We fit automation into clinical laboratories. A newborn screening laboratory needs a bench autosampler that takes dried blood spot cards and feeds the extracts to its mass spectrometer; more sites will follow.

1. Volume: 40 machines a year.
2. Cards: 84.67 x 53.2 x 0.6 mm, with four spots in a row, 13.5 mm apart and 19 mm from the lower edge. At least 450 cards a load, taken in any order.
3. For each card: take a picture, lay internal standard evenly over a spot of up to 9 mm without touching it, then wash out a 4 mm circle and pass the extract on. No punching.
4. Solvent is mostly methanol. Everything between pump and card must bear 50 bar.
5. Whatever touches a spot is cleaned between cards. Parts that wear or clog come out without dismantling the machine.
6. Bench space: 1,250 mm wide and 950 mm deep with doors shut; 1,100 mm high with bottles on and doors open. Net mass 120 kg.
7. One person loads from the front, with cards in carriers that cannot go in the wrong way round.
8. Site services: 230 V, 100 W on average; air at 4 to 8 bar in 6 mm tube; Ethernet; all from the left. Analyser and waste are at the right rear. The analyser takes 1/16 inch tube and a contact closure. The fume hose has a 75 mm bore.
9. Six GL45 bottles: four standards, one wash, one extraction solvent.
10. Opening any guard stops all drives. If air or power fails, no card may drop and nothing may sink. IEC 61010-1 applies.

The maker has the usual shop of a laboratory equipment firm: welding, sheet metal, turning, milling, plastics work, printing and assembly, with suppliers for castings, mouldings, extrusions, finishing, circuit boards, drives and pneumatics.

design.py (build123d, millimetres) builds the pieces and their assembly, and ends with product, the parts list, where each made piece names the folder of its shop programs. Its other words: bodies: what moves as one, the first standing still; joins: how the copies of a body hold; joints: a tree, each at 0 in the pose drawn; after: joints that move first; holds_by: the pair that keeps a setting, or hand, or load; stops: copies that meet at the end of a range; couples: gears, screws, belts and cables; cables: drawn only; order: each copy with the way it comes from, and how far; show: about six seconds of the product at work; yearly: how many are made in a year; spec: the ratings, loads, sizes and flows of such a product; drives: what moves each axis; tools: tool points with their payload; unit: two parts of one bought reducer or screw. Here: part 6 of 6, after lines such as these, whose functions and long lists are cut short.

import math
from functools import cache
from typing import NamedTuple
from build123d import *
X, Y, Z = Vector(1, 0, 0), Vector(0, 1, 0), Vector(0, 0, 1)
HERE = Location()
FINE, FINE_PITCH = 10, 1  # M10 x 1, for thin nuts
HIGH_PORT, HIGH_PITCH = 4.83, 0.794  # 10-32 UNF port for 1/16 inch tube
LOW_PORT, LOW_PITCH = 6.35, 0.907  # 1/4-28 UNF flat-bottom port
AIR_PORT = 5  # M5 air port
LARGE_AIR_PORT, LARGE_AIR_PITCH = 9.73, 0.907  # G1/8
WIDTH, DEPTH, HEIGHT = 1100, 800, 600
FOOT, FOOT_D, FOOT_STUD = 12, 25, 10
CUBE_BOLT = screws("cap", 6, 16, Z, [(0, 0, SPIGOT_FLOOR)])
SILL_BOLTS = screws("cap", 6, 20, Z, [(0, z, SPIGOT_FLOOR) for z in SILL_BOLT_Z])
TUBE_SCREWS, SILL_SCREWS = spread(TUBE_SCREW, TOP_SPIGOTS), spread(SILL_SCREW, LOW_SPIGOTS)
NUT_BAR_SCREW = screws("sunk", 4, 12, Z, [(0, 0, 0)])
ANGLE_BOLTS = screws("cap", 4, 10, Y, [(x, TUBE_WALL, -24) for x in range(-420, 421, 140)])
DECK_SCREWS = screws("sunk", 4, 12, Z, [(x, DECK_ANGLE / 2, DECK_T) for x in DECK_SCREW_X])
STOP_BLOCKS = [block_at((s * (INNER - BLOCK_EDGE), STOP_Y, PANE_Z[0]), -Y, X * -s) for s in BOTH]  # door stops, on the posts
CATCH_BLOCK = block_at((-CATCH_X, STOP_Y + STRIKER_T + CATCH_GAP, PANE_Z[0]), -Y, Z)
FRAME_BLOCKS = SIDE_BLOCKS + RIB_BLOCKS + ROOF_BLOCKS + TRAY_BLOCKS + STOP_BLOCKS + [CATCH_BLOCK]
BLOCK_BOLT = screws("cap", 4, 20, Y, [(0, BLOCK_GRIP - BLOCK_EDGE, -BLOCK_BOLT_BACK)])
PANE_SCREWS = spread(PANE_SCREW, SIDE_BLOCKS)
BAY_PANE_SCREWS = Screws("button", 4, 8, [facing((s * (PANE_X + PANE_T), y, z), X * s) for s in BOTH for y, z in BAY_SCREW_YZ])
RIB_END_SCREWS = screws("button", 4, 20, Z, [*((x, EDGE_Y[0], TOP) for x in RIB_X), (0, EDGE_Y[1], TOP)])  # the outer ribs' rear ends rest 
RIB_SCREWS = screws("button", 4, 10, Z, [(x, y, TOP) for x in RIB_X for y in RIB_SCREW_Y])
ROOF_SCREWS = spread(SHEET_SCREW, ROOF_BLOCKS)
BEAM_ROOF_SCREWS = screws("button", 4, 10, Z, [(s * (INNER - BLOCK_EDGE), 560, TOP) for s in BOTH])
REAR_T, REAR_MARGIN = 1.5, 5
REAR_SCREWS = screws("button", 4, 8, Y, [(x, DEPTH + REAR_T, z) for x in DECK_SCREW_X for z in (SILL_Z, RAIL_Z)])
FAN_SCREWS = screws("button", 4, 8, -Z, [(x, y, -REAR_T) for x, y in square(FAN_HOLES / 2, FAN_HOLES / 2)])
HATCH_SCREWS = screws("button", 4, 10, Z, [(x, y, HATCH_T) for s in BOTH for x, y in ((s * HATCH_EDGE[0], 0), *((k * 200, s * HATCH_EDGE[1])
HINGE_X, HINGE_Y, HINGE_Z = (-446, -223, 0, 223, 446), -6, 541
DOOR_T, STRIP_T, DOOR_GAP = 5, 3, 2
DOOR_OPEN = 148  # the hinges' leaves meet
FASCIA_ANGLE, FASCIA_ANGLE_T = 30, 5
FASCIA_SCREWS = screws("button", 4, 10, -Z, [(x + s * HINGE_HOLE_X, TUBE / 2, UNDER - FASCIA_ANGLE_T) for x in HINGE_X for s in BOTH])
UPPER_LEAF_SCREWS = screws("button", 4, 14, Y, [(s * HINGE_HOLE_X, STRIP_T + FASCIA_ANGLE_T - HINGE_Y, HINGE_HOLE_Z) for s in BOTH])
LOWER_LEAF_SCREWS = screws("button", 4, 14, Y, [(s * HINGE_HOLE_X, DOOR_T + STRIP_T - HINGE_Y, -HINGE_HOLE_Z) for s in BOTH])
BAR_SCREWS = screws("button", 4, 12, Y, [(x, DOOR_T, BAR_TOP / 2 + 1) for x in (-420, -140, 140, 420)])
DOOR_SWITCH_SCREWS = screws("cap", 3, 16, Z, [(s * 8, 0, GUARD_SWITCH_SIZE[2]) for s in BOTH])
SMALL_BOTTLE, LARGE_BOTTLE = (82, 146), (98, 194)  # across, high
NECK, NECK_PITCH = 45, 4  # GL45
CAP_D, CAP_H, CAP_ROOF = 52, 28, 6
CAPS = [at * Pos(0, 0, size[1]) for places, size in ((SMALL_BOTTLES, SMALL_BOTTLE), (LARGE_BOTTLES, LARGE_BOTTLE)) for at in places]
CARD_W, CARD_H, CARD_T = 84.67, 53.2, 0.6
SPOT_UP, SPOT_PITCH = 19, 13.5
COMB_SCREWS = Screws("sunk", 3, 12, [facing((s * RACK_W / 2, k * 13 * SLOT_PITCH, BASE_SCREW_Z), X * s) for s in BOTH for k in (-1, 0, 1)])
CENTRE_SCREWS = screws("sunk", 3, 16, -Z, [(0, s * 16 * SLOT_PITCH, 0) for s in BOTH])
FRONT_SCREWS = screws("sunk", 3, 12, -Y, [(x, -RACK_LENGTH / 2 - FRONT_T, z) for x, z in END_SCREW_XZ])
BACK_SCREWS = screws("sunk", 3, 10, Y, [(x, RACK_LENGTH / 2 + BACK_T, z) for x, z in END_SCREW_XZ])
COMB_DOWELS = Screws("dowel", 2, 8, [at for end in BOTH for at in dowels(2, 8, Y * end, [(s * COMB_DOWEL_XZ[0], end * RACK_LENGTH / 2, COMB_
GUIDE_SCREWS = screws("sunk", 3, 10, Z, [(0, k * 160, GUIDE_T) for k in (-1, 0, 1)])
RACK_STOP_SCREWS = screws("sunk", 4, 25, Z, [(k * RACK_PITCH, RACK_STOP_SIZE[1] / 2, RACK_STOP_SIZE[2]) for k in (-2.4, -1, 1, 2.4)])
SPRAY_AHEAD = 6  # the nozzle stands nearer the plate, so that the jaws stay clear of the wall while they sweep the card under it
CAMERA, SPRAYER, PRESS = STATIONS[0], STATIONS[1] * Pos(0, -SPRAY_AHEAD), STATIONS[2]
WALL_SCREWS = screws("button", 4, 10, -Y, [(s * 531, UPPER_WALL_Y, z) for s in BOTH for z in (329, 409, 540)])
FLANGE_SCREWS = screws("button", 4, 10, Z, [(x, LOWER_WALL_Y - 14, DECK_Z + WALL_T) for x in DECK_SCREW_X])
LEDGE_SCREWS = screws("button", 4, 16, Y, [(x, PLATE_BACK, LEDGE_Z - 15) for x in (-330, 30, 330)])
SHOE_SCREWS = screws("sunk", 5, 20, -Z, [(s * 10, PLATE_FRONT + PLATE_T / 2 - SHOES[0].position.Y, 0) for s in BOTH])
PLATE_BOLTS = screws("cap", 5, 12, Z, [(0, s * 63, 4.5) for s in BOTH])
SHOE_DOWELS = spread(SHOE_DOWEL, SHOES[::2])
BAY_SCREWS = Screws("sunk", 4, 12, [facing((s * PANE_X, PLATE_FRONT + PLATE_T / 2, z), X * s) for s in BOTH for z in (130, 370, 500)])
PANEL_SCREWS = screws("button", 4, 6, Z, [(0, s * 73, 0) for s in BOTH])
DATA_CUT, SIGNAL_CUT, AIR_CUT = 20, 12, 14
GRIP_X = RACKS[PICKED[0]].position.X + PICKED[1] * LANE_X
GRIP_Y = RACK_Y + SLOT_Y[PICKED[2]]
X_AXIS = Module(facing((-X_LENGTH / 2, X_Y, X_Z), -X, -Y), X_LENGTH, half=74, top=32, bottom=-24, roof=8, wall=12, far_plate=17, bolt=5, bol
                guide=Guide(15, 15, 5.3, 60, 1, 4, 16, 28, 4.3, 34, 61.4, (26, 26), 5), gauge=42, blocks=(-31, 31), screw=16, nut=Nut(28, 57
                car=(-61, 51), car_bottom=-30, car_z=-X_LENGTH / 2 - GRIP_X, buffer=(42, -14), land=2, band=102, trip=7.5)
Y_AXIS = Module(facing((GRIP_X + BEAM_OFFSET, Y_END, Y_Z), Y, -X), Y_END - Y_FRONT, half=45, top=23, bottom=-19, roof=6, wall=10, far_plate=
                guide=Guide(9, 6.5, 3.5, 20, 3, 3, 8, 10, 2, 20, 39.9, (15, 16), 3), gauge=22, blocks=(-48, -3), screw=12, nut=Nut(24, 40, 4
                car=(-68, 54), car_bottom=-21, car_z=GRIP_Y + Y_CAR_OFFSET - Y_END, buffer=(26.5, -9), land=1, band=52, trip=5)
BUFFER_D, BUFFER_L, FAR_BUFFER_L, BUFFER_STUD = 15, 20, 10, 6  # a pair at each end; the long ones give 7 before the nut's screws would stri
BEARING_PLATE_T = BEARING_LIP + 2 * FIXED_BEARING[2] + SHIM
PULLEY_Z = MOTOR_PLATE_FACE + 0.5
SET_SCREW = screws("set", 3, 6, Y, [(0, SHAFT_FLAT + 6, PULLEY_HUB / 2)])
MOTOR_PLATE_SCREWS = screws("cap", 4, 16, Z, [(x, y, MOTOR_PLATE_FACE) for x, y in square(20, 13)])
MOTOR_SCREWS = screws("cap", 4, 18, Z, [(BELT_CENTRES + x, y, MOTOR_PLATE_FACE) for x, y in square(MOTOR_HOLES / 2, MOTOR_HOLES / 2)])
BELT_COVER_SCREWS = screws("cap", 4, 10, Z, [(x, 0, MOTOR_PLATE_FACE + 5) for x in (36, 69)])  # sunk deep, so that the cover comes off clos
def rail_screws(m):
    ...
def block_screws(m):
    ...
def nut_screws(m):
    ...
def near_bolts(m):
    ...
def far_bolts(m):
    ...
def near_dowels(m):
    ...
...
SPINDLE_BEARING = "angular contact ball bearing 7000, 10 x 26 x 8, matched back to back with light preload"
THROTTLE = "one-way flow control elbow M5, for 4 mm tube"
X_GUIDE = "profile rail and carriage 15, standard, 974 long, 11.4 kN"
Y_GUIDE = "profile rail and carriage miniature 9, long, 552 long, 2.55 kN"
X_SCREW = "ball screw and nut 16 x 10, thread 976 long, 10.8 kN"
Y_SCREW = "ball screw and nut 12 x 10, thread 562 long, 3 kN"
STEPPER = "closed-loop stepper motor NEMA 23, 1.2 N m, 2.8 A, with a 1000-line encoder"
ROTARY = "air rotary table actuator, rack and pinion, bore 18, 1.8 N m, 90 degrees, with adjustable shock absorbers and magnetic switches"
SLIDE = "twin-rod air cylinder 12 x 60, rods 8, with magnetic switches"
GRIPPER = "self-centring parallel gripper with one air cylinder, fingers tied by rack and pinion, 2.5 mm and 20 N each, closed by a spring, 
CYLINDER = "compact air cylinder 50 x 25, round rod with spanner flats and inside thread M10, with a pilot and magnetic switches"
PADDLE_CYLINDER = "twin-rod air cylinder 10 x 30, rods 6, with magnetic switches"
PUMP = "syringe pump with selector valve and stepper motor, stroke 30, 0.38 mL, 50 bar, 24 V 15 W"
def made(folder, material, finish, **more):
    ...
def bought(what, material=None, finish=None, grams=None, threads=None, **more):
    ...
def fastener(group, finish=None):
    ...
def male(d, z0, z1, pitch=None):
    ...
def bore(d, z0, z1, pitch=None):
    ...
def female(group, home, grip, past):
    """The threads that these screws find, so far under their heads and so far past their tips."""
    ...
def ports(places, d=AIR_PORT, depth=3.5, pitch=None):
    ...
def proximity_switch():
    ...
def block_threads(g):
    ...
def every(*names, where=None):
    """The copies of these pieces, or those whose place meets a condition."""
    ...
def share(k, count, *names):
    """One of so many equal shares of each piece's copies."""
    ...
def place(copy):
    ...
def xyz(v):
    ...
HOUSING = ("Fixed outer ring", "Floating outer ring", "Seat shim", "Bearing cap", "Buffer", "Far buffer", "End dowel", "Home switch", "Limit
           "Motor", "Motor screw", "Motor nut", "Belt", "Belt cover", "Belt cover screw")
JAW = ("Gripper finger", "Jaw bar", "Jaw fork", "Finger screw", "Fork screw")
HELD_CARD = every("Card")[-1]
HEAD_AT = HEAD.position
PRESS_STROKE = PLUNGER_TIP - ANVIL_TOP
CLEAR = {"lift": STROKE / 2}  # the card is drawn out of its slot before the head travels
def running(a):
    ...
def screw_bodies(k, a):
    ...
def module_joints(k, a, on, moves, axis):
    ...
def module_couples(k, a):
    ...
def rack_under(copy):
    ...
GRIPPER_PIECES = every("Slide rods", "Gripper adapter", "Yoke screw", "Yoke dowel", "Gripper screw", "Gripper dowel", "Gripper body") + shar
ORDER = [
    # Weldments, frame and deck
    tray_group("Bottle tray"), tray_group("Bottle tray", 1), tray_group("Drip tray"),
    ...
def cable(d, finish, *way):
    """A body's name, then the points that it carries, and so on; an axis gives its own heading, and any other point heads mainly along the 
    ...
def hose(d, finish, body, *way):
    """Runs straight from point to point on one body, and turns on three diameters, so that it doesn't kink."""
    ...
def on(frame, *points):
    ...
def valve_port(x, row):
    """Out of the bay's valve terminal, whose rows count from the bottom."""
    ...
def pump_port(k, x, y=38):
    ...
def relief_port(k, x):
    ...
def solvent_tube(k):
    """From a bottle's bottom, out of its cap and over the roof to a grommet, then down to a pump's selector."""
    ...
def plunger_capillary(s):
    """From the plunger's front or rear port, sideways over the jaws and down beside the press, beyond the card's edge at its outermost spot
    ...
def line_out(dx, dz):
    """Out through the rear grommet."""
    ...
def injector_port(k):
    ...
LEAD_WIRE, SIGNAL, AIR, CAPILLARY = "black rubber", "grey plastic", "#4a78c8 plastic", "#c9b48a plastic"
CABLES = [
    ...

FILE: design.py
    hose(4, AIR, "cabinet", *on(PLACES["Press throttle"][0], (24, 0, 10), (45, -6, 25)), *on(PLACES["Press lock"][0], (45, 0, 25), (20, 0, 25))),  # the lock's pilot, from the upper port's line
    *(hose(4, AIR, "cabinet", *valve_port(x, 1), (280, 752, 225), *on(PRESS * at, (50, 0, 14), (15, 0, 5.5))) for x, at in zip((14, -2), RINSE_THROTTLES)),
    hose(3, AIR, "cabinet", *valve_port(-2, 0), (230, 748, 215), *pump_port(1, 0, 29)),
    # Solvents: bottle -> pump -> relief valve -> sprayer, or -> plunger -> frit -> injection valve. Its ports, from 0: wash 1, plunger 2, loop 3 and 6, analyser's pump 4, column 5, waste 7; the rest are plugged.
    # To load it joins 2-3, 4-5 and 6-7. To inject it joins 3-4 and 5-6, and 1-2 sends the wash backward through frit and plunger into the paddle's well; the wash pump's selector then passes air, which dries it.
    *(solvent_tube(k) for k in range(len(CAPS))),
    *(cable(1.6, CAPILLARY, "cabinet", *reversed(pump_port(k, 0)), *on(RELIEFS[k], (16, 50, 52)), *relief_port(k, 6)) for k in range(len(PUMPS))),
    *(cable(3, "clear", "cabinet", *on(at, (0, -RELIEF_SIZE[1] / 2, 16), (0, -45, 18), (0, -76, 22))) for at in RELIEFS),  # overflow, into the drip tray
    cable(1.6, CAPILLARY, "cabinet", *reversed(relief_port(0, -6)), (205, 725, 330), *on(SPRAYER, (26, 20 + SPRAY_AHEAD, 80), (2, 2, 75), (0, 0, NOZZLE_TOP + 12))),
    cable(1.6, CAPILLARY, *plunger_capillary(-1), *relief_port(2, -6)),
    cable(1.6, CAPILLARY, *plunger_capillary(1), *injector_port(2)),
    cable(1.6, CAPILLARY, "cabinet", *reversed(relief_port(1, -6)), (350, 735, 255), (420, 738, 258), *injector_port(1)),
    cable(1.6, CAPILLARY, "cabinet", *reversed(injector_port(3)), *on(INJECTOR, (-10, 26, 76), (0, 0, 88), (10, -26, 76)), *injector_port(6)),
    *(cable(1.6, CAPILLARY, "cabinet", *reversed(injector_port(k)), *line_out(dx, 3.5)) for k, dx in ((4, -2), (5, 0), (7, 2))),
    # Drains of the spray cup, the rinse cup and the drip tray, downhill all the way to the laboratory's waste bottle
    *(hose(5, "clear", "cabinet", *on(at, (0, 0, 10), (0, 0, 36)), *way, *line_out(dx, -1.5))
      for at, way, dx in zip(PLACES["Drain barb"], ([(190, 742, 228), (430, 748, 175)], [(435, 748, 225)]), (-2.6, 2.6))),
    cable(8, "clear", "cabinet", *on(TRAY_DRAIN, (0, 0, -19), (0, 0, -45), (0, 18, -84), (0, 56, -97), (0, 110, -97))),
]

SPRAY_FIELD, SPRAY_LINES = 10, 5  # the standard is laid in lines over this square


def spot_under(station):
    """X and Y with one spot on a station's axis."""
    return station.position.X - GRIP_X + SPOT_PITCH / 2, station.position.Y - GRIP_Y + HELD_CARD_Z + SPOT_UP - STROKE / 2


def visit(station):
    """Feeds the card through a station's port, with one spot on its axis."""
    x, y = spot_under(station)
    return [{"move": {"X": x}, "seconds": 1}, {"move": {"Y": y, "lift": -STROKE / 2}, "seconds": 0.8}]


def spray():
    """Sweeps the card to and fro under the nozzle, while the pump gives a share of the dose to each line."""
    x, y = spot_under(SPRAYER)
    moves = []
    for k in range(SPRAY_LINES):
        side = (-1) ** k * SPRAY_FIELD / 2
        moves += [{"X": x - side, "Y": y + SPRAY_FIELD * (k / (SPRAY_LINES - 1) - 0.5)}, {"X": x + side, "standard pump": DOSE * (SPRAY_LINES - 1 - k) / SPRAY_LINES}]
    return [{"move": move, "seconds": 0.2} for move in moves]


PLUNGER_MOUTHS = [xyz((PLUNGER * at * Pos(0, 0, -0.5)).position) for at in (INLET_PORT * Pos(0, 0, -PORT_FLOOR), FRIT)]
WASH_STROKE = PLUNGER_TIP + TIP_LENGTH - PADDLE.position.Z - PADDLE_T
DOWELLED = {"Rack pin": "Rack stop", "Shoe dowel": "Deck", "Saddle dowel": "X carriage", "Beam dowel": "Y beam", "Table dowel": "Y carriage", "Bracket dowel": "Head bracket",
            "Slide dowel": "Slide body", "Yoke dowel": "Gripper adapter", "Gripper dowel": "Gripper body", "Key pin": "Press head"}
DOSE = 3  # of the standard's syringe: 38 microlitres. A piston fills its syringe on the way down, and delivers on the way back to 0
WITHDRAW = {"move": {"Y": 0, **CLEAR}, "seconds": 0.8}

product = {
    "name": "Dried blood spot autosampler",
    "yearly": 40,
    "pieces": {
        "Left post": made("left_post", PROFILE, SLATE),
        "Right post": made("right_post", PROFILE, SLATE),
        "Front rail": made("front_rail", PROFILE, SLATE),
        "Rear rail": made("rear_rail", PROFILE, SLATE),
        "Side rail": made("side_rail", PROFILE, SLATE),
        "Front sill": made("front_sill", PROFILE, SLATE),
        "Rear sill": made("rear_sill", PROFILE, SLATE),
        "Side sill": made("side_sill", PROFILE, SLATE),
        "Corner cube": made("corner_cube", BAR, SATIN),
        "Top spigot": made("top_spigot", BAR, BARE),
        "Sill spigot": made("sill_spigot", BAR, BARE),
        "Post plug": made("post_plug", BAR, BARE),
        "Cube bolt": fastener(CUBE_BOLT),
        "Sill bolt": fastener(SILL_BOLTS),
        "Tube screw": fastener(TUBE_SCREWS),
        "Sill screw": fastener(SILL_SCREWS),
        "Nut bar": made("nut_bar", BAR, BARE),
        "Nut bar screw": fastener(NUT_BAR_SCREW),
        "Foot": bought("rubber foot with stud 25 x 12, M6 x 10, 70 Shore A, 45 kg", "rubber", RUBBER, 14, male(6, 0, -FOOT_STUD)),
        "Deck angle": made("deck_angle", PROFILE, BARE),
        "Angle bolt": fastener(ANGLE_BOLTS),
        "Deck": made("deck", BAR, BLACK),
        "Deck screw": fastener(DECK_SCREWS, DARK_SCREW),
        "Deck grommet": bought("rubber grommet for a hole of 16, panel 8", "rubber", RUBBER, 2),
        "Pane block": made("pane_block", BAR, BLACK),
        "Block bolt": fastener(BLOCK_BOLT, DARK_SCREW),
        "Left pane": made("left_pane", "acrylic", SMOKED),
        "Right pane": made("right_pane", "acrylic", SMOKED),
        "Pane screw": fastener(PANE_SCREWS, DARK_SCREW),
        "Bay pane screw": fastener(BAY_PANE_SCREWS, DARK_SCREW),
        "Left bay side": made("left_bay_side", SHEET, GRAPHITE),
        "Right bay side": made("right_bay_side", SHEET, GRAPHITE),
        "Bay screw": fastener(BAY_SCREWS, DARK_SCREW),
        "Roof": made("roof", SHEET, "#e8e9ea paint"),
        "Roof rib": made("roof_rib", BAR, BARE),
        "Rib end screw": fastener(RIB_END_SCREWS, DARK_SCREW),
        "Rib screw": fastener(RIB_SCREWS, DARK_SCREW),
        "Roof screw": fastener(ROOF_SCREWS, DARK_SCREW),
        "Beam roof screw": fastener(BEAM_ROOF_SCREWS, DARK_SCREW),
        "Roof grommet": bought("rubber grommet for a hole of 16, panel 3", "rubber", RUBBER, 1),
        "Rear cover": made("rear_cover", SHEET, GRAPHITE),
        "Rear screw": fastener(REAR_SCREWS, DARK_SCREW),
        "Rear grommet": bought("split rubber grommet for a hole of 16, panel 1.5", "rubber", RUBBER, 1),
        "Exhaust spigot": bought("flanged hose spigot 75, flange 80 square with holes at 71.5", "PP", PLASTIC, 45, female(FAN_SCREWS, HERE, REAR_T, 0)),
        "Hatch": made("hatch", "PET", "clear"),
        "Hatch screw": fastener(HATCH_SCREWS),
        "Hatch nut": bought("CLINCH M4"),
        "Hatch magnet": bought("MAGNET 6x8"),
        "Hatch switch": bought(GUARD_SWITCH, "PA6", PLASTIC, 15),
        "Hatch switch screw": fastener(DOOR_SWITCH_SCREWS, DARK_SCREW),
        "Cover switch screw": fastener(COVER_SWITCH_SCREWS, DARK_SCREW),
        "Cover switch nut": bought("ISO10511 M3"),
        "Divider": made("divider", SHEET, BARE),
        "Divider screw": fastener(DIVIDER_SCREWS),
        "Divider grommet": bought("rubber grommet for a hole of 30, panel 3", "rubber", RUBBER, 3),
        "Lower wall": made("lower_wall", SHEET, BLUE),
        "Upper wall": made("upper_wall", SHEET, BLUE),
        "Module plate": made("module_plate", BAR, SATIN),
        "Wall screw": fastener(WALL_SCREWS),
        "Flange screw": fastener(FLANGE_SCREWS),
        "Ledge screw": fastener(LEDGE_SCREWS),
        "Plate shoe": made("plate_shoe", BAR, BARE),
        "Shoe screw": fastener(SHOE_SCREWS),
        "Shoe dowel": fastener(SHOE_DOWELS),
        "Plate bolt": fastener(PLATE_BOLTS),
        "Ledge nut": bought("CLINCH M4"),
        "Plate grommet": bought("rubber grommet for a hole of 30, panel 10", "rubber", RUBBER, 4),
        "Fascia": made("fascia", "acrylic", "#2e2f31 plastic"),
        "Fascia angle": made("fascia_angle", PROFILE, BLACK),
        "Fascia screw": fastener(FASCIA_SCREWS),
        "Hinge leaf": bought(HINGE, "zinc", GLOSS, 45, female(UPPER_LEAF_SCREWS, HERE, STRIP_T + FASCIA_ANGLE_T, 1)),
        "Hinge flap": bought(HINGE, "zinc", GLOSS, 40, female(LOWER_LEAF_SCREWS, HERE, DOOR_T + STRIP_T, 1)),
        "Leaf screw": fastener(UPPER_LEAF_SCREWS, DARK_SCREW),
        "Flap screw": fastener(LOWER_LEAF_SCREWS, DARK_SCREW),
        "Door pane": made("door_pane", "acrylic", "clear"),
        "Door strip": made("door_strip", SHEET, "#3a3230 paint"),
        "Door bar": made("door_bar", PROFILE, GLOSS),
        "Bar screw": fastener(BAR_SCREWS, DARK_SCREW),
        "Door magnet": bought("MAGNET 6x3"),
        "Catch magnet": bought("MAGNET 10x3"),
        "Striker": bought(STRIKER, "steel", "zinc steel", 1),
        "Door pad": bought("FOOT 10x3"),
        "Door switch": bought(GUARD_SWITCH, "PA6", PLASTIC, 15),
        "Door switch screw": fastener(DOOR_SWITCH_SCREWS, DARK_SCREW),
        "Guard switch": bought(GUARD_SWITCH, "PA6", PLASTIC, 15),
        "Guard switch screw": fastener(GUARD_SWITCH_SCREWS, DARK_SCREW),
        "Pane magnet": bought("MAGNET 6x8"),
        "Roof magnet": bought("MAGNET 6x3"),
        "Bottle tray": made("bottle_tray", "stainless steel 304", STEEL),
        "Bottle tray end": made("bottle_tray_end", "stainless steel 304", STEEL),
        "Small bottle": bought("laboratory bottle GL45, 82 x 146", "glass", "clear", 240, male(NECK, SMALL_BOTTLE[1], SMALL_BOTTLE[1] - 19, NECK_PITCH)),
        "Large bottle": bought("laboratory bottle GL45, 98 x 194", "glass", "clear", 380, male(NECK, LARGE_BOTTLE[1], LARGE_BOTTLE[1] - 19, NECK_PITCH)),
        "Bottle cap": bought("solvent cap GL45 with a ported insert", "PP", "#4553a6 plastic", 14, bore(NECK, CAP_ROOF - CAP_H, 0, NECK_PITCH)),
        "Cap insert": bought("solvent cap GL45 with a ported insert", "PTFE", "white plastic", 28),
        "Rack base": made("rack_base", BAR, RACK),
        "Side comb": made("side_comb", BAR, RACK),
        "Centre comb": made("centre_comb", BAR, RACK),
        "Rack front": made("rack_front", PROFILE, RACK),
        "Rack back": made("rack_back", BAR, RACK),
        "Comb screw": fastener(COMB_SCREWS, DARK_SCREW),
        "Comb dowel": fastener(COMB_DOWELS),
        "Centre screw": fastener(CENTRE_SCREWS, DARK_SCREW),
        "Front screw": fastener(FRONT_SCREWS, DARK_SCREW),
        "Back screw": fastener(BACK_SCREWS, DARK_SCREW),
        "Rack striker": bought(STRIKER, "steel", "zinc steel", 1),
        "Rack guide": made("rack_guide", "acetal (POM)", PLASTIC),
        "Guide screw": fastener(GUIDE_SCREWS, DARK_SCREW),
        "Rack stop": made("rack_stop", BAR, BLACK),
        "Rack stop screw": fastener(RACK_STOP_SCREWS, DARK_SCREW),
        "Rack pin": bought("grooved pin ISO 8741, 6 x 12", "stainless steel", STEEL, 2.6),
        "Rack magnet": bought("MAGNET 10x3"),
        "Rack switch": proximity_switch(),
        "Rack switch nut": bought("ISO4035 M8x1"),
        "Card": bought("dried blood spot card 84.67 x 53.2", "card", "#e9ebe8 paper", 2.2, prop=True),
        "X beam": made("x_beam", PROFILE, SATIN),
        "X bearing plate": made("x_bearing_plate", BAR, SATIN),
        "X end plate": made("x_end_plate", BAR, SATIN),
        "X carriage": made("x_carriage", BAR, SATIN),
        "X rail": bought(X_GUIDE, "bearing steel", GROUND, 1410),
        "X block": bought(X_GUIDE, "bearing steel", GROUND, 180, block_threads(X_AXIS.guide)),
        "X rail screw": fastener(rail_screws(X_AXIS)),
        "X block screw": fastener(block_screws(X_AXIS)),
        "X ball screw": bought(X_SCREW, "bearing steel", GROUND, 1450, male(FINE, PULLEY_Z, BEARING_PLATE_T - 1, FINE_PITCH)),
        "X ball nut": bought(X_SCREW, "bearing steel", "grey steel", 230),
        "X nut screw": fastener(nut_screws(X_AXIS)),
        "X near bolt": fastener(near_bolts(X_AXIS)),
        "X far bolt": fastener(far_bolts(X_AXIS), DARK_SCREW),
        "X band": made("x_band", "stainless steel 304", STEEL),
        "X band screw": fastener(band_screws(X_AXIS)),
        "X saddle": made("x_saddle", BAR, SATIN),
        "Saddle screw": fastener(SADDLE_SCREWS),
        "Saddle dowel": fastener(SADDLE_DOWELS),
        "Y beam": made("y_beam", PROFILE, SATIN),
        "Y bearing plate": made("y_bearing_plate", BAR, SATIN),
        "Y end plate": made("y_end_plate", BAR, SATIN),
        "Y carriage": made("y_carriage", BAR, SATIN),
        "Y rail": bought(Y_GUIDE, "bearing steel", GROUND, 210),
        "Y block": bought(Y_GUIDE, "bearing steel", GROUND, 26, block_threads(Y_AXIS.guide)),
        "Y rail screw": fastener(rail_screws(Y_AXIS)),
        "Y block screw": fastener(block_screws(Y_AXIS)),
        "Y ball screw": bought(Y_SCREW, "bearing steel", GROUND, 480, male(FINE, PULLEY_Z, BEARING_PLATE_T - 1, FINE_PITCH)),
        "Y ball nut": bought(Y_SCREW, "bearing steel", "grey steel", 137),
        "Y nut screw": fastener(nut_screws(Y_AXIS)),
        "Y near bolt": fastener(near_bolts(Y_AXIS)),
        "Y far bolt": fastener(far_bolts(Y_AXIS), DARK_SCREW),
        "Y band": made("y_band", "stainless steel 304", STEEL),
        "Y band screw": fastener(band_screws(Y_AXIS)),
        "Y table": made("y_table", BAR, SATIN),
        "Table screw": fastener(TABLE_SCREWS),
        "Table dowel": fastener(TABLE_DOWELS),
        "Fixed inner ring": bought(SPINDLE_BEARING, "bearing steel", GROUND, 7),
        "Fixed outer ring": bought(SPINDLE_BEARING, "bearing steel", GROUND, 12),
        "Floating inner ring": bought("BEARING 608"),
        "Floating outer ring": bought("BEARING 608"),
        "Lock nut": bought("ISO4035 M10x1"),
        "Shim": bought("shim ring 10 x 14 x 0.5", "steel", GROUND, 0.3),
        "Seat shim": bought("laminated shim ring 22 x 26 x 1, in leaves of 0.025, peeled to fit", "steel", GROUND, 0.6),
        "Circlip": bought("external circlip DIN 471, 8 x 0.8", "spring steel", DARK_SCREW, 0.2, flexible=True),
        "Bearing cap": bought("end cover 22 x 3.5", "rubber NBR", "#55565a plastic", 2),
        "Buffer": bought("rubber buffer 15 x 20, M4 x 6", "rubber", RUBBER, 6, male(4, 0, -BUFFER_STUD)),
        "Far buffer": bought("rubber buffer 15 x 10, M4 x 6", "rubber", RUBBER, 4, male(4, 0, -BUFFER_STUD)),
        "End dowel": fastener(near_dowels(X_AXIS)),
        "Home switch": proximity_switch(),
        "Limit switch": proximity_switch(),
        "Switch nut": bought("ISO4035 M8x1"),
        "Motor plate": made("motor_plate", BAR, SATIN),
        "Motor plate screw": fastener(MOTOR_PLATE_SCREWS),
        "Motor": bought(STEPPER, "laminated steel", "#3c4048 paint", 800),
        "Motor shaft": bought(STEPPER, "steel", GROUND, 28),
        "Motor screw": fastener(MOTOR_SCREWS),
        "Motor nut": bought("ISO10511 M4"),
        "Pulley": bought("flanged belt pulley, 30 round teeth of 3 mm, bore 8, for one set screw", "aluminium", BARE, 24, female(SET_SCREW, HERE, -0.5, -0.5)),
        "Set screw": fastener(SET_SCREW),
        "Belt": bought("timing belt round-tooth 3 mm, 9 wide, endless, 300 long, 100 teeth", "rubber", RUBBER, 6, flexible=True),
        "Belt cover": made("belt_cover", "acetal (POM)", PLASTIC),
        "Belt cover screw": fastener(BELT_COVER_SCREWS),
        "Hanger shim": bought("slotted shim 16 x 20 x 1, for M6", "stainless steel", STEEL, 2),
        "Hanger bolt": fastener(HANGER_BOLTS),
        "Hanger dowel": fastener(HANGER_DOWELS),
        "Beam bolt": fastener(BEAM_BOLTS),
        "Beam dowel": fastener(BEAM_DOWELS),
        "End plate screw": fastener(END_PLATE_SCREWS),
        "Chain duct": made("chain_duct", "stainless steel 304", STEEL),
        "Duct screw": fastener(DUCT_SCREWS),
        "Chain trough": made("chain_trough", SHEET, BARE),
        "Trough screw": fastener(TROUGH_SCREWS),
        "X chain driver": made("x_chain_driver", SHEET, BLACK),
        "X driver screw": fastener(X_DRIVER_SCREWS),
        "Head bracket": made("head_bracket", PROFILE, SATIN),
        "Head bolt": fastener(HEAD_BOLTS),
        "Bracket dowel": fastener(BRACKET_DOWELS),
        "Y chain driver": made("y_chain_driver", SHEET, BLACK),
        "Y driver screw": fastener(Y_DRIVER_SCREWS),

        "Rotary body": bought(ROTARY, "aluminium", SATIN, 950, female(ROTARY_SCREWS, HERE, BRACKET_T, 2) + female(COVER_FRONT_SCREWS, HERE, SPACER_LENGTH - SPACER_SINK, 2) + ports(SWIVEL_THROTTLES)),
        "Rotary table": bought(ROTARY, "steel", GROUND, 140, female(DISC_SCREWS, TABLE, 5, 0.5)),
        "Rotary screw": fastener(ROTARY_SCREWS),
        "Head cover": made("head_cover", "stainless steel 304", "#d9d8d2 brushed steel"),
        "Cover spacer": made("cover_spacer", "stainless steel 304", STEEL),
        "Cover front screw": fastener(COVER_FRONT_SCREWS),
        "Cover side screw": fastener(COVER_SIDE_SCREWS),
        "Valve block": bought("air valve terminal with sockets for sensors, four solenoid valves 5/2 or 5/3, 24 V 1 W each", "aluminium", "#dfe3e0 plastic", 230),
        "Valve screw": fastener(VALVE_SCREWS),
        "Check valve": bought("double pilot-operated check valve with manual release, for 4 mm tube", "aluminium", SATIN, 35),
        "Check valve screw": fastener(CHECK_SCREWS),
        "Swivel disc": made("swivel_disc", BAR, SATIN),
        "Disc screw": fastener(DISC_SCREWS),
        "Slide body": bought(SLIDE, "aluminium", SATIN, 190, ports(THROTTLES)),
        "Slide rods": bought(SLIDE, "stainless steel", "chrome", 90, female(YOKE_SCREWS, HERE, 4.5, 1.5)),
        "Slide screw": fastener(SLIDE_SCREWS),
        "Slide dowel": fastener(SLIDE_DOWELS),
        "Throttle": bought(THROTTLE, "brass", "#e4e2dc plastic", 5, male(AIR_PORT, 0, -3)),
        "Swivel throttle": bought(THROTTLE, "brass", "#e4e2dc plastic", 5, male(AIR_PORT, 0, -3)),
        "Gripper adapter": made("gripper_adapter", BAR, SATIN),
        "Yoke screw": fastener(YOKE_SCREWS),
        "Gripper screw": fastener(GRIPPER_SCREWS),
        "Yoke dowel": fastener(YOKE_DOWELS),
        "Gripper dowel": fastener(GRIPPER_DOWELS),
        "Gripper body": bought(GRIPPER, "aluminium", BLACK, 55, female(GRIPPER_SCREWS, HERE, 4.5, 1) + ports(GRIPPER_THROTTLES)),
        "Gripper finger": bought(GRIPPER, "steel", DARK_SCREW, 8, female(FINGER_SCREW, HERE, 6, 1)),
        "Jaw bar": made("jaw_bar", BAR, RED),
        "Jaw fork": made("jaw_fork", BAR, RED),
        "Finger screw": fastener(FINGER_SCREW),
        "Fork screw": fastener(FORK_SCREWS),
        "Camera bracket": made("camera_bracket", SHEET, BLACK),
        "Camera bracket screw": fastener(CAMERA_BRACKET_SCREWS),
        "Camera": bought("USB camera 5 MP with 4 mm lens, 5 V 1.5 W", "aluminium", BLACK, 120, female(CAMERA_SCREWS, HERE, ANGLE_T, 1) + bore(FILTER_D, -LENS_LENGTH, 4 - LENS_LENGTH, 0.5)),
        "Camera screw": fastener(CAMERA_SCREWS),
        "Ring light": bought("LED ring light 24 V 2 W, on a filter thread", "aluminium", BLACK, 30, male(FILTER_D, 0, 3, 0.5)),
        "Camera hood": made("camera_hood", "acrylic", "smoked clear"),
        "Hood screw": fastener(HOOD_SCREWS),
        "Spray bracket": made("spray_bracket", "stainless steel 304", STEEL),
        "Spray screw": fastener(SPRAY_SCREWS),
        "Spray nozzle": made("spray_nozzle", WETTED, STEEL),
        "Spray cup": made("spray_cup", WETTED, STEEL),
        "Spray nut": bought("ISO4035 M10x1"),
        "Spray needle": bought("spray needle 0.6 in a 1/4-28 nut", "stainless steel 316", STEEL, 4, male(LOW_PORT, 0, -5.5, LOW_PITCH)),
        "Spray throttle": bought("meter-in flow control elbow M5, for 4 mm tube", "brass", "#e4e2dc plastic", 5, male(AIR_PORT, 0, -3)),
        "Drain barb": bought("hose barb M5 with a PTFE gasket, for a bore of 3", "stainless steel 316", STEEL, 2, male(DRAIN_PORT, 0, -5)),
        "Press head": made("press_head", BAR, SATIN),
        "Anvil block": made("anvil_block", BAR, SATIN, threads=female(ANVIL_STUD, HERE, CUP_FLOOR, 2)),
        "Tie pillar": made("tie_pillar", "stainless steel 303", STEEL),
        "Press screw": fastener(PRESS_SCREWS),
        "Tie bolt": fastener(TIE_BOLTS),
        "Cylinder bolt": fastener(CYLINDER_BOLTS),
        "Press bush": bought("sintered bronze bush 20 x 26 x 25", "sintered bronze", "bronze", 36),
        "Cylinder body": bought(CYLINDER, "aluminium", BARE, 593, ports(PRESS_THROTTLES, LARGE_AIR_PORT, 7, LARGE_AIR_PITCH)),
        "Press throttle": bought("one-way flow control elbow G1/8, for 6 mm tube", "brass", "#e4e2dc plastic", 17, male(LARGE_AIR_PORT, 0, -5.5, LARGE_AIR_PITCH)),
        "Press lock": bought("one-way flow control elbow G1/8 with pilot-operated check valve and manual release, for 6 mm tube, pilot 4 mm", "brass", "#e4e2dc plastic", 40,
                             male(LARGE_AIR_PORT, 0, -5.5, LARGE_AIR_PITCH)),
        "Cylinder rod": bought(CYLINDER, "stainless steel", STEEL, 94, bore(10, -ROD_OUT, 17 - ROD_OUT)),
        "Ram": made("ram", "stainless steel 303", STEEL, threads=male(10, RAM_LENGTH + 2, RAM_LENGTH + RAM_STUD)),
        "Plunger": made("plunger", WETTED, STEEL),
        "Plunger screw": fastener(PLUNGER_SCREW, STEEL),
        "Key pin": fastener(KEY_PIN),
        "Frit": bought("filter frit 2 micron, sintered stainless steel 316 in a PEEK ring, 4 x 1", "stainless steel 316", STEEL, 0.05),
        "Anvil": made("anvil", WETTED, STEEL, threads=male(10, ANVIL_H + 2, ANVIL_H + ANVIL_STUD.length)),
        "Rinse cup": made("rinse_cup", WETTED, STEEL),
        "Anvil seal": bought("ORING 11x1.5", "rubber EPDM", RUBBER),
        "Tube nut": bought("flangeless nut and ferrule for a flat-bottom port 10-32, for 1/16 inch tube, 340 bar", "stainless steel 316", STEEL, 1.5, male(HIGH_PORT, 1, 0.7 - PORT_THREAD, HIGH_PITCH)),
        "Paddle cylinder": bought(PADDLE_CYLINDER, "aluminium", SATIN, 120, ports(RINSE_THROTTLES)),
        "Paddle rods": bought(PADDLE_CYLINDER, "stainless steel", "chrome", 45, female(ARM_SCREWS, HERE, PADDLE_ARM_T, 1.5)),
        "Paddle cylinder screw": fastener(RINSE_SCREWS),
        "Paddle throttle": bought(THROTTLE, "brass", "#e4e2dc plastic", 5, male(AIR_PORT, 0, -3)),
        "Paddle arm": made("paddle_arm", SHEET, SATIN),
        "Arm screw": fastener(ARM_SCREWS),
        "Wash paddle": made("wash_paddle", "acetal (POM)", "white plastic"),
        "Paddle screw": fastener(PADDLE_SCREWS),
        "Pump": bought(PUMP, "aluminium", GRAPHITE, 1050),
        "Pump plunger": bought(PUMP, "stainless steel", STEEL, 40),
        "Pump screw": fastener(PUMP_SCREWS),
        "Relief valve": bought("relief valve 45 bar with a flow-through pressure sensor 24 V, for 1/16 inch tube", "stainless steel 316", STEEL, 160),
        "Relief valve screw": fastener(RELIEF_SCREWS),
        "Injection valve": bought("ten-port two-position valve for 1/16 inch tube, with electric actuator 24 V 12 W", "stainless steel 316", STEEL, 750),
        "Injection valve screw": fastener(INJECTOR_SCREWS),
        "Drip tray": made("drip_tray", "stainless steel 304", STEEL),
        "Drip tray end": made("drip_tray_end", "stainless steel 304", STEEL),
        "Tray drain": bought("bulkhead drain M8 with a PTFE gasket, for a hose of bore 6", "stainless steel 316", STEEL, 5, male(DRAIN_D, 0, -7)),
        "Drain nut": bought("ISO4035 M8"),
        "Leak sensor": bought("optical leak sensor 24 V PNP, for the floor of a tray", "PTFE", "white plastic", 12),
        "Regulator": bought("air filter regulator with gauge and pressure switch, 10 bar", "aluminium", GRAPHITE, 300),
        "Regulator screw": fastener(REGULATOR_SCREWS),
        "Dump valve": bought("soft-start and exhaust valve 3/2, shut without current, 24 V 2 W, for 6 mm tube", "aluminium", GRAPHITE, 130),
        "Dump valve screw": fastener(RELIEF_SCREWS),
        "Power supply": bought("enclosed power supply 230 V to 24 V 350 W, 14.6 A, with a terminal cover", "aluminium", BARE, 760, female(SUPPLY_SCREWS, HERE, CARRIER_T, 1)),
        "Supply screw": fastener(SUPPLY_SCREWS),
        "Supply carrier": made("supply_carrier", SHEET, BARE),
        "Carrier screw": fastener(CARRIER_SCREWS),
        "Motor driver": bought("closed-loop stepper driver 24 V, 5 A peak", "aluminium", BLACK, 290),
        "Motor driver screw": fastener(DRIVER_SCREWS),
        "Safety relay": bought("two-channel safety relay 24 V 2 W, cross-fault monitoring, two force-guided contacts of 10 A in series", "PA6", "#e0b81c plastic", 210),
        "Relay screw": fastener(RELAY_SCREWS),
        "Controller board": made("controller_board", "FR4", "green plastic"),
        "Standoff": bought("hexagon standoff M3 x 10, male and female", "brass", "nickel", 2, male(3, 0, -STANDOFF_STUDS.length) + bore(3, STANDOFF, STANDOFF - 6)),
        "Board screw": fastener(BOARD_SCREWS),
        "Device server": bought("RS-232 and USB to Ethernet device server 24 V 3 W", "aluminium", GRAPHITE, 140),
        "Server screw": fastener(SERVER_SCREWS),
        "Earth bar": bought("brass earth terminal bar 86 x 9 x 9, eight ways with clamp screws, each for one wire of 1 to 6 mm2", "brass", "brass", 52),
        "Earth bar screw": fastener(EARTH_BAR_SCREWS),
        "Toothed washer": bought("serrated lock washer DIN 6798 A, for M4", "spring steel", "zinc steel", 0.12),
        "Earth tag": bought("ring terminal M4", "copper", "tin", 1),
        "Earth screw": fastener(EARTH_SCREW),
        "Earth stud": fastener(EARTH_STUD),
        "Bay stud": fastener(BAY_STUD),
        "Earth nut": bought("ISO10511 M4"),
        "Fan": bought("fan 80 x 25, 24 V 2 W", "PBT", PLASTIC, 80, female(FAN_SCREWS, HERE, REAR_T, 2)),
        "Fan screw": fastener(FAN_SCREWS, DARK_SCREW),
        "Connector plate": made("connector_plate", "stainless steel 304", STEEL),
        "Connector plate screw": fastener(PANEL_SCREWS),
        "Mains inlet": bought("snap-in power entry module C14 with two-pole switch, fuse T 3.15 A and filter, 250 V", "PA6", PLASTIC, 28),
        "Data socket": bought("RJ45 feed-through socket M20", "brass", "nickel", 20, male(DATA_CUT, 0, -14, 1)),
        "Data socket nut": bought("panel nut M20 x 1", "brass", "nickel", 2, bore(DATA_CUT, 0, 3, 1)),
        "Signal socket": bought("circular socket M12, 4 poles, for the contact closure", "brass", "nickel", 20, male(SIGNAL_CUT, 0, -14, 1)),
        "Signal socket nut": bought("panel nut M12 x 1", "brass", "nickel", 2, bore(SIGNAL_CUT, 0, 3, 1)),
        "Air inlet": bought("bulkhead push-in fitting M14, for 6 mm tube", "brass", "nickel", 20, male(AIR_CUT, 0, -14, 1)),
        "Air inlet nut": bought("panel nut M14 x 1", "brass", "nickel", 2, bore(AIR_CUT, 0, 3, 1)),
    },
    "bodies": {
        "cabinet": [],
        "door": every("Hinge flap", "Flap screw", "Door pane", "Door strip", "Door bar", "Bar screw", "Door magnet", "Striker"),
        "bridge": running("X") + share(1, 2, *HOUSING) + every("X saddle", "Saddle screw", "Saddle dowel", "X chain driver", "X driver screw", "Beam bolt", "Beam dowel", "Y beam", "Y bearing plate",
                                                               "Y end plate", "Y rail", "Y rail screw", "Y near bolt", "Y far bolt", "Y band", "Y band screw", "End plate screw", "Chain duct",
                                                               "Duct screw"),
        **screw_bodies(0, "X"),
        **screw_bodies(1, "Y"),
        "head": running("Y") + share(0, 2, "Valve block", "Valve screw") + every("Y table", "Table screw", "Table dowel", "Head bracket", "Head bolt", "Bracket dowel", "Y chain driver", "Y driver screw",
                                                                                 "Rotary body", "Rotary screw", "Head cover", "Cover spacer", "Cover front screw", "Cover side screw",
                                                                                 "Swivel throttle", "Check valve", "Check valve screw"),
        "wrist": every("Rotary table", "Swivel disc", "Disc screw", "Slide body", "Slide screw", "Slide dowel") + share(0, 2, "Throttle"),
        "gripper": [*GRIPPER_PIECES, HELD_CARD],
        "rear jaw": share(0, 2, *JAW),
        "front jaw": share(1, 2, *JAW),
        "ram": every("Cylinder rod", "Ram", "Plunger", "Plunger screw", "Frit", "Tube nut"),
        "paddle": every("Paddle rods", "Paddle arm", "Arm screw", "Wash paddle", "Paddle screw"),
        **{f"{name} piston": [copy] for name, copy in zip(PUMP_NAMES, every("Pump plunger"))},
    },
    "joins": [
        *([pin, f"{host}-1", "press"] for name, host in DOWELLED.items() for pin in every(name)),
        *([pin, f"Side comb-{2 * (k // 4) + k % 2 + 1}", "press"] for k, pin in enumerate(every("Comb dowel"))),
        *([pin, f"{a} beam-1", "press"] for k, a in enumerate("XY") for pin in share(k, 2, "End dowel")),
        *([pin, f"X {plate} plate-1", "press"] for k, plate in enumerate(("bearing", "end")) for pin in share(k, 2, "Hanger dowel")),
        *([pad, f"Pane block-{FRAME_BLOCKS.index(block) + 1}", "glue"] for pad, block in zip(every("Door pad", "Catch magnet"), [*STOP_BLOCKS, CATCH_BLOCK])),
        *([magnet, "Rack stop-1", "glue"] for magnet in every("Rack magnet")),
        *([striker, back, "glue"] for striker, back in zip(every("Rack striker"), every("Rack back"))),
        *([magnet, "Hatch-1", "glue"] for magnet in every("Hatch magnet")),
        ["Pane magnet-1", "Left pane-1", "glue"],
        ["Pane magnet-2", "Right pane-1", "glue"],
        ["Roof magnet-1", "Roof-1", "glue"],
        *([nut, "Rear cover-1", "press"] for nut in every("Hatch nut")),
        *([end, f"{name}-{k // 2 + 1}", "weld"] for name in ("Bottle tray", "Drip tray") for k, end in enumerate(every(f"{name} end"))),
        *([spacer, "Head cover-1", "weld"] for spacer in every("Cover spacer")),
        *([piece, "Door bar-1", "glue"] for piece in every("Door magnet", "Striker")),
        *([nut, "Lower wall-1", "press"] for nut in every("Ledge nut")),
        ["Press bush-1", "Press head-1", "press"],
        ["Mains inlet-1", "Connector plate-1", "snap"],
        *([cap, f"{a} end plate-1", "press"] for cap, a in zip(every("Bearing cap"), "XY")),
        *([base, "Deck-1", "rests"] for base in every("Rack base")),
        *([card, rack_under(card), "rests"] for card in every("Card")[:-1]),
        *([tray, "Roof-1", "rests"] for tray in every("Bottle tray")),
        *([bottle, f"Bottle tray-{1 + (place(bottle).position.X > 0)}", "rests"] for bottle in every("Small bottle", "Large bottle")),
        *(["Drip tray-1", shoe, "rests"] for shoe in every("Plate shoe")[1:]),
        ["Leak sensor-1", "Drip tray-1", "rests"],
    ],
    "joints": [
        *module_joints(0, "X", "cabinet", "bridge", X),
        *module_joints(1, "Y", "bridge", "head", Y),
        {"name": "swivel", "type": "hinge", "on": "head", "moves": "wrist", "at": xyz(HEAD_AT), "axis": xyz(X), "range": [0, 90], "after": CLEAR},
        {"name": "lift", "type": "slide", "on": "wrist", "moves": "gripper", "at": xyz(HEAD_AT + Vector(ROD_X, 0, SLIDE_Z[0])), "axis": xyz(Z), "range": [-STROKE / 2, STROKE / 2]},
        *({"name": name, "type": "slide", "on": "gripper", "moves": name, "at": xyz(HEAD_AT + Z * GRIPPER_Z), "axis": xyz(way), "range": [0, JAW_STROKE]}
          for name, way in (("rear jaw", Y), ("front jaw", -Y))),
        {"name": "press", "type": "slide", "on": "cabinet", "moves": "ram", "at": xyz(PRESS.position + Z * PRESS_HEAD_Z[0]), "axis": xyz(-Z), "range": [0, PRESS_STROKE]},
        {"name": "paddle", "type": "slide", "on": "cabinet", "moves": "paddle", "at": xyz(PRESS.position + Vector(sum(RINSE_X) / 2, RINSE_Y[1], RINSE_Z)), "axis": xyz(-Y), "range": [0, RINSE_STROKE]},
        *({"name": f"{name} pump", "type": "slide", "on": "cabinet", "moves": f"{name} piston", "at": xyz((at * SYRINGE_AXIS).position), "axis": xyz(-Z), "range": [0, PUMP_STROKE]}
          for name, at in zip(PUMP_NAMES, PUMPS)),
        {"name": "door", "type": "hinge", "on": "cabinet", "moves": "door", "at": [0, HINGE_Y, HINGE_Z], "axis": xyz(-X), "range": [0, DOOR_OPEN], "holds_by": ["Hinge leaf-3", "Hinge flap-3"]},
    ],
    "stops": [
        *({"joint": "X", "at": at, "between": ["X carriage-1", buffer]} for at, buffer in zip(travel(X_AXIS), ("Buffer-1", "Far buffer-1"))),
        *({"joint": "Y", "at": at, "between": ["Y carriage-1", buffer]} for at, buffer in zip(travel(Y_AXIS), ("Far buffer-3", "Buffer-3"))),
        {"joint": "press", "at": PRESS_STROKE, "between": ["Plunger-1", "Anvil-1"]},
        {"joint": "door", "at": 0, "between": ["Door bar-1", "Door pad-1"]},
        *({"joint": "door", "at": DOOR_OPEN, "between": list(pair)} for pair in zip(every("Hinge flap"), every("Hinge leaf"))),
    ],
    "couples": [
        *module_couples(0, "X"),
        *module_couples(1, "Y"),
        {"follows": "front jaw", "drive": "rear jaw", "ratio": 1, "between": ["Gripper finger-2", "Gripper finger-1"], "unit": True},
    ],
    "drives": [  # the screws are rated at full speed, 1500 turns a minute; the air drives at the regulator's 6 bar
        {"joint": "X", "by": ["Motor-1", "Motor shaft-1"], "rated": 180, "peak": 640, "speed": 250},
        {"joint": "Y", "by": ["Motor-2", "Motor shaft-2"], "rated": 180, "peak": 640, "speed": 250},
        {"joint": "swivel", "by": ["Rotary body-1", "Rotary table-1"], "rated": 1.8, "peak": 1.8, "speed": 180},
        {"joint": "lift", "by": ["Slide body-1", "Slide rods-1"], "rated": 75, "peak": 100, "speed": 130},
        {"joint": "rear jaw", "by": ["Gripper body-1", "Gripper finger-1"], "rated": 20, "peak": 20, "speed": 20},
        {"joint": "press", "by": ["Cylinder body-1", "Cylinder rod-1"], "rated": 1170, "peak": 1570, "speed": 30},
        {"joint": "paddle", "by": ["Paddle cylinder-1", "Paddle rods-1"], "rated": 60, "peak": 80, "speed": 100},
        *({"joint": f"{name} pump", "by": share(k, len(PUMPS), "Pump", "Pump plunger"), "rated": 100, "peak": 150, "speed": 25} for k, name in enumerate(PUMP_NAMES)),
    ],
    "tools": [{"on": "Jaw fork-1", "at": xyz(HEAD_AT + Z * (HELD_CARD_Z + CARD_H / 2)), "payload_kg": 0.003}],
    "cables": CABLES,  # their plugs, tees and ties are not drawn
    "order": ORDER,
    "show": [
        {"move": {**CLEAR, "standard pump": DOSE, "extraction pump": PUMP_STROKE, "wash pump": PUMP_STROKE}, "seconds": 1.2},
        {"move": {"swivel": 90}, "seconds": 0.6},
        *visit(CAMERA), WITHDRAW,
        *visit(SPRAYER), *spray(), WITHDRAW,
        *visit(PRESS),
        {"move": {"press": PLUNGER_TIP - CARD_T / 2}, "seconds": 0.5},
        {"move": {"extraction pump": 0}, "seconds": 1.2},
        {"move": {"press": 0}, "seconds": 0.5},
        WITHDRAW,
        {"move": {"X": 0, "paddle": RINSE_STROKE}, "seconds": 2.5},
        {"move": {"swivel": 0, "press": WASH_STROKE}, "seconds": 0.6},
        {"move": {"lift": -STROKE / 2, "wash pump": 0}, "seconds": 1.2},
        {"move": {"rear jaw": JAW_STROKE, "press": 0}, "seconds": 0.5},
        {"move": {"paddle": 0}, "seconds": 0.3},
    ],
    "spec": {"size": [WIDTH, None, None], "grams": 120000,
             "volts": 230, "watts": 100, "loads": [{"joint": "press", "newtons": 1570}],
             "flows": [{"of": "methanol", "bar": 50, "in": PLUNGER_MOUTHS[0], "out": PLUNGER_MOUTHS[1], "open": {"press": PRESS_STROKE}, "bore": 0.25}]},
}
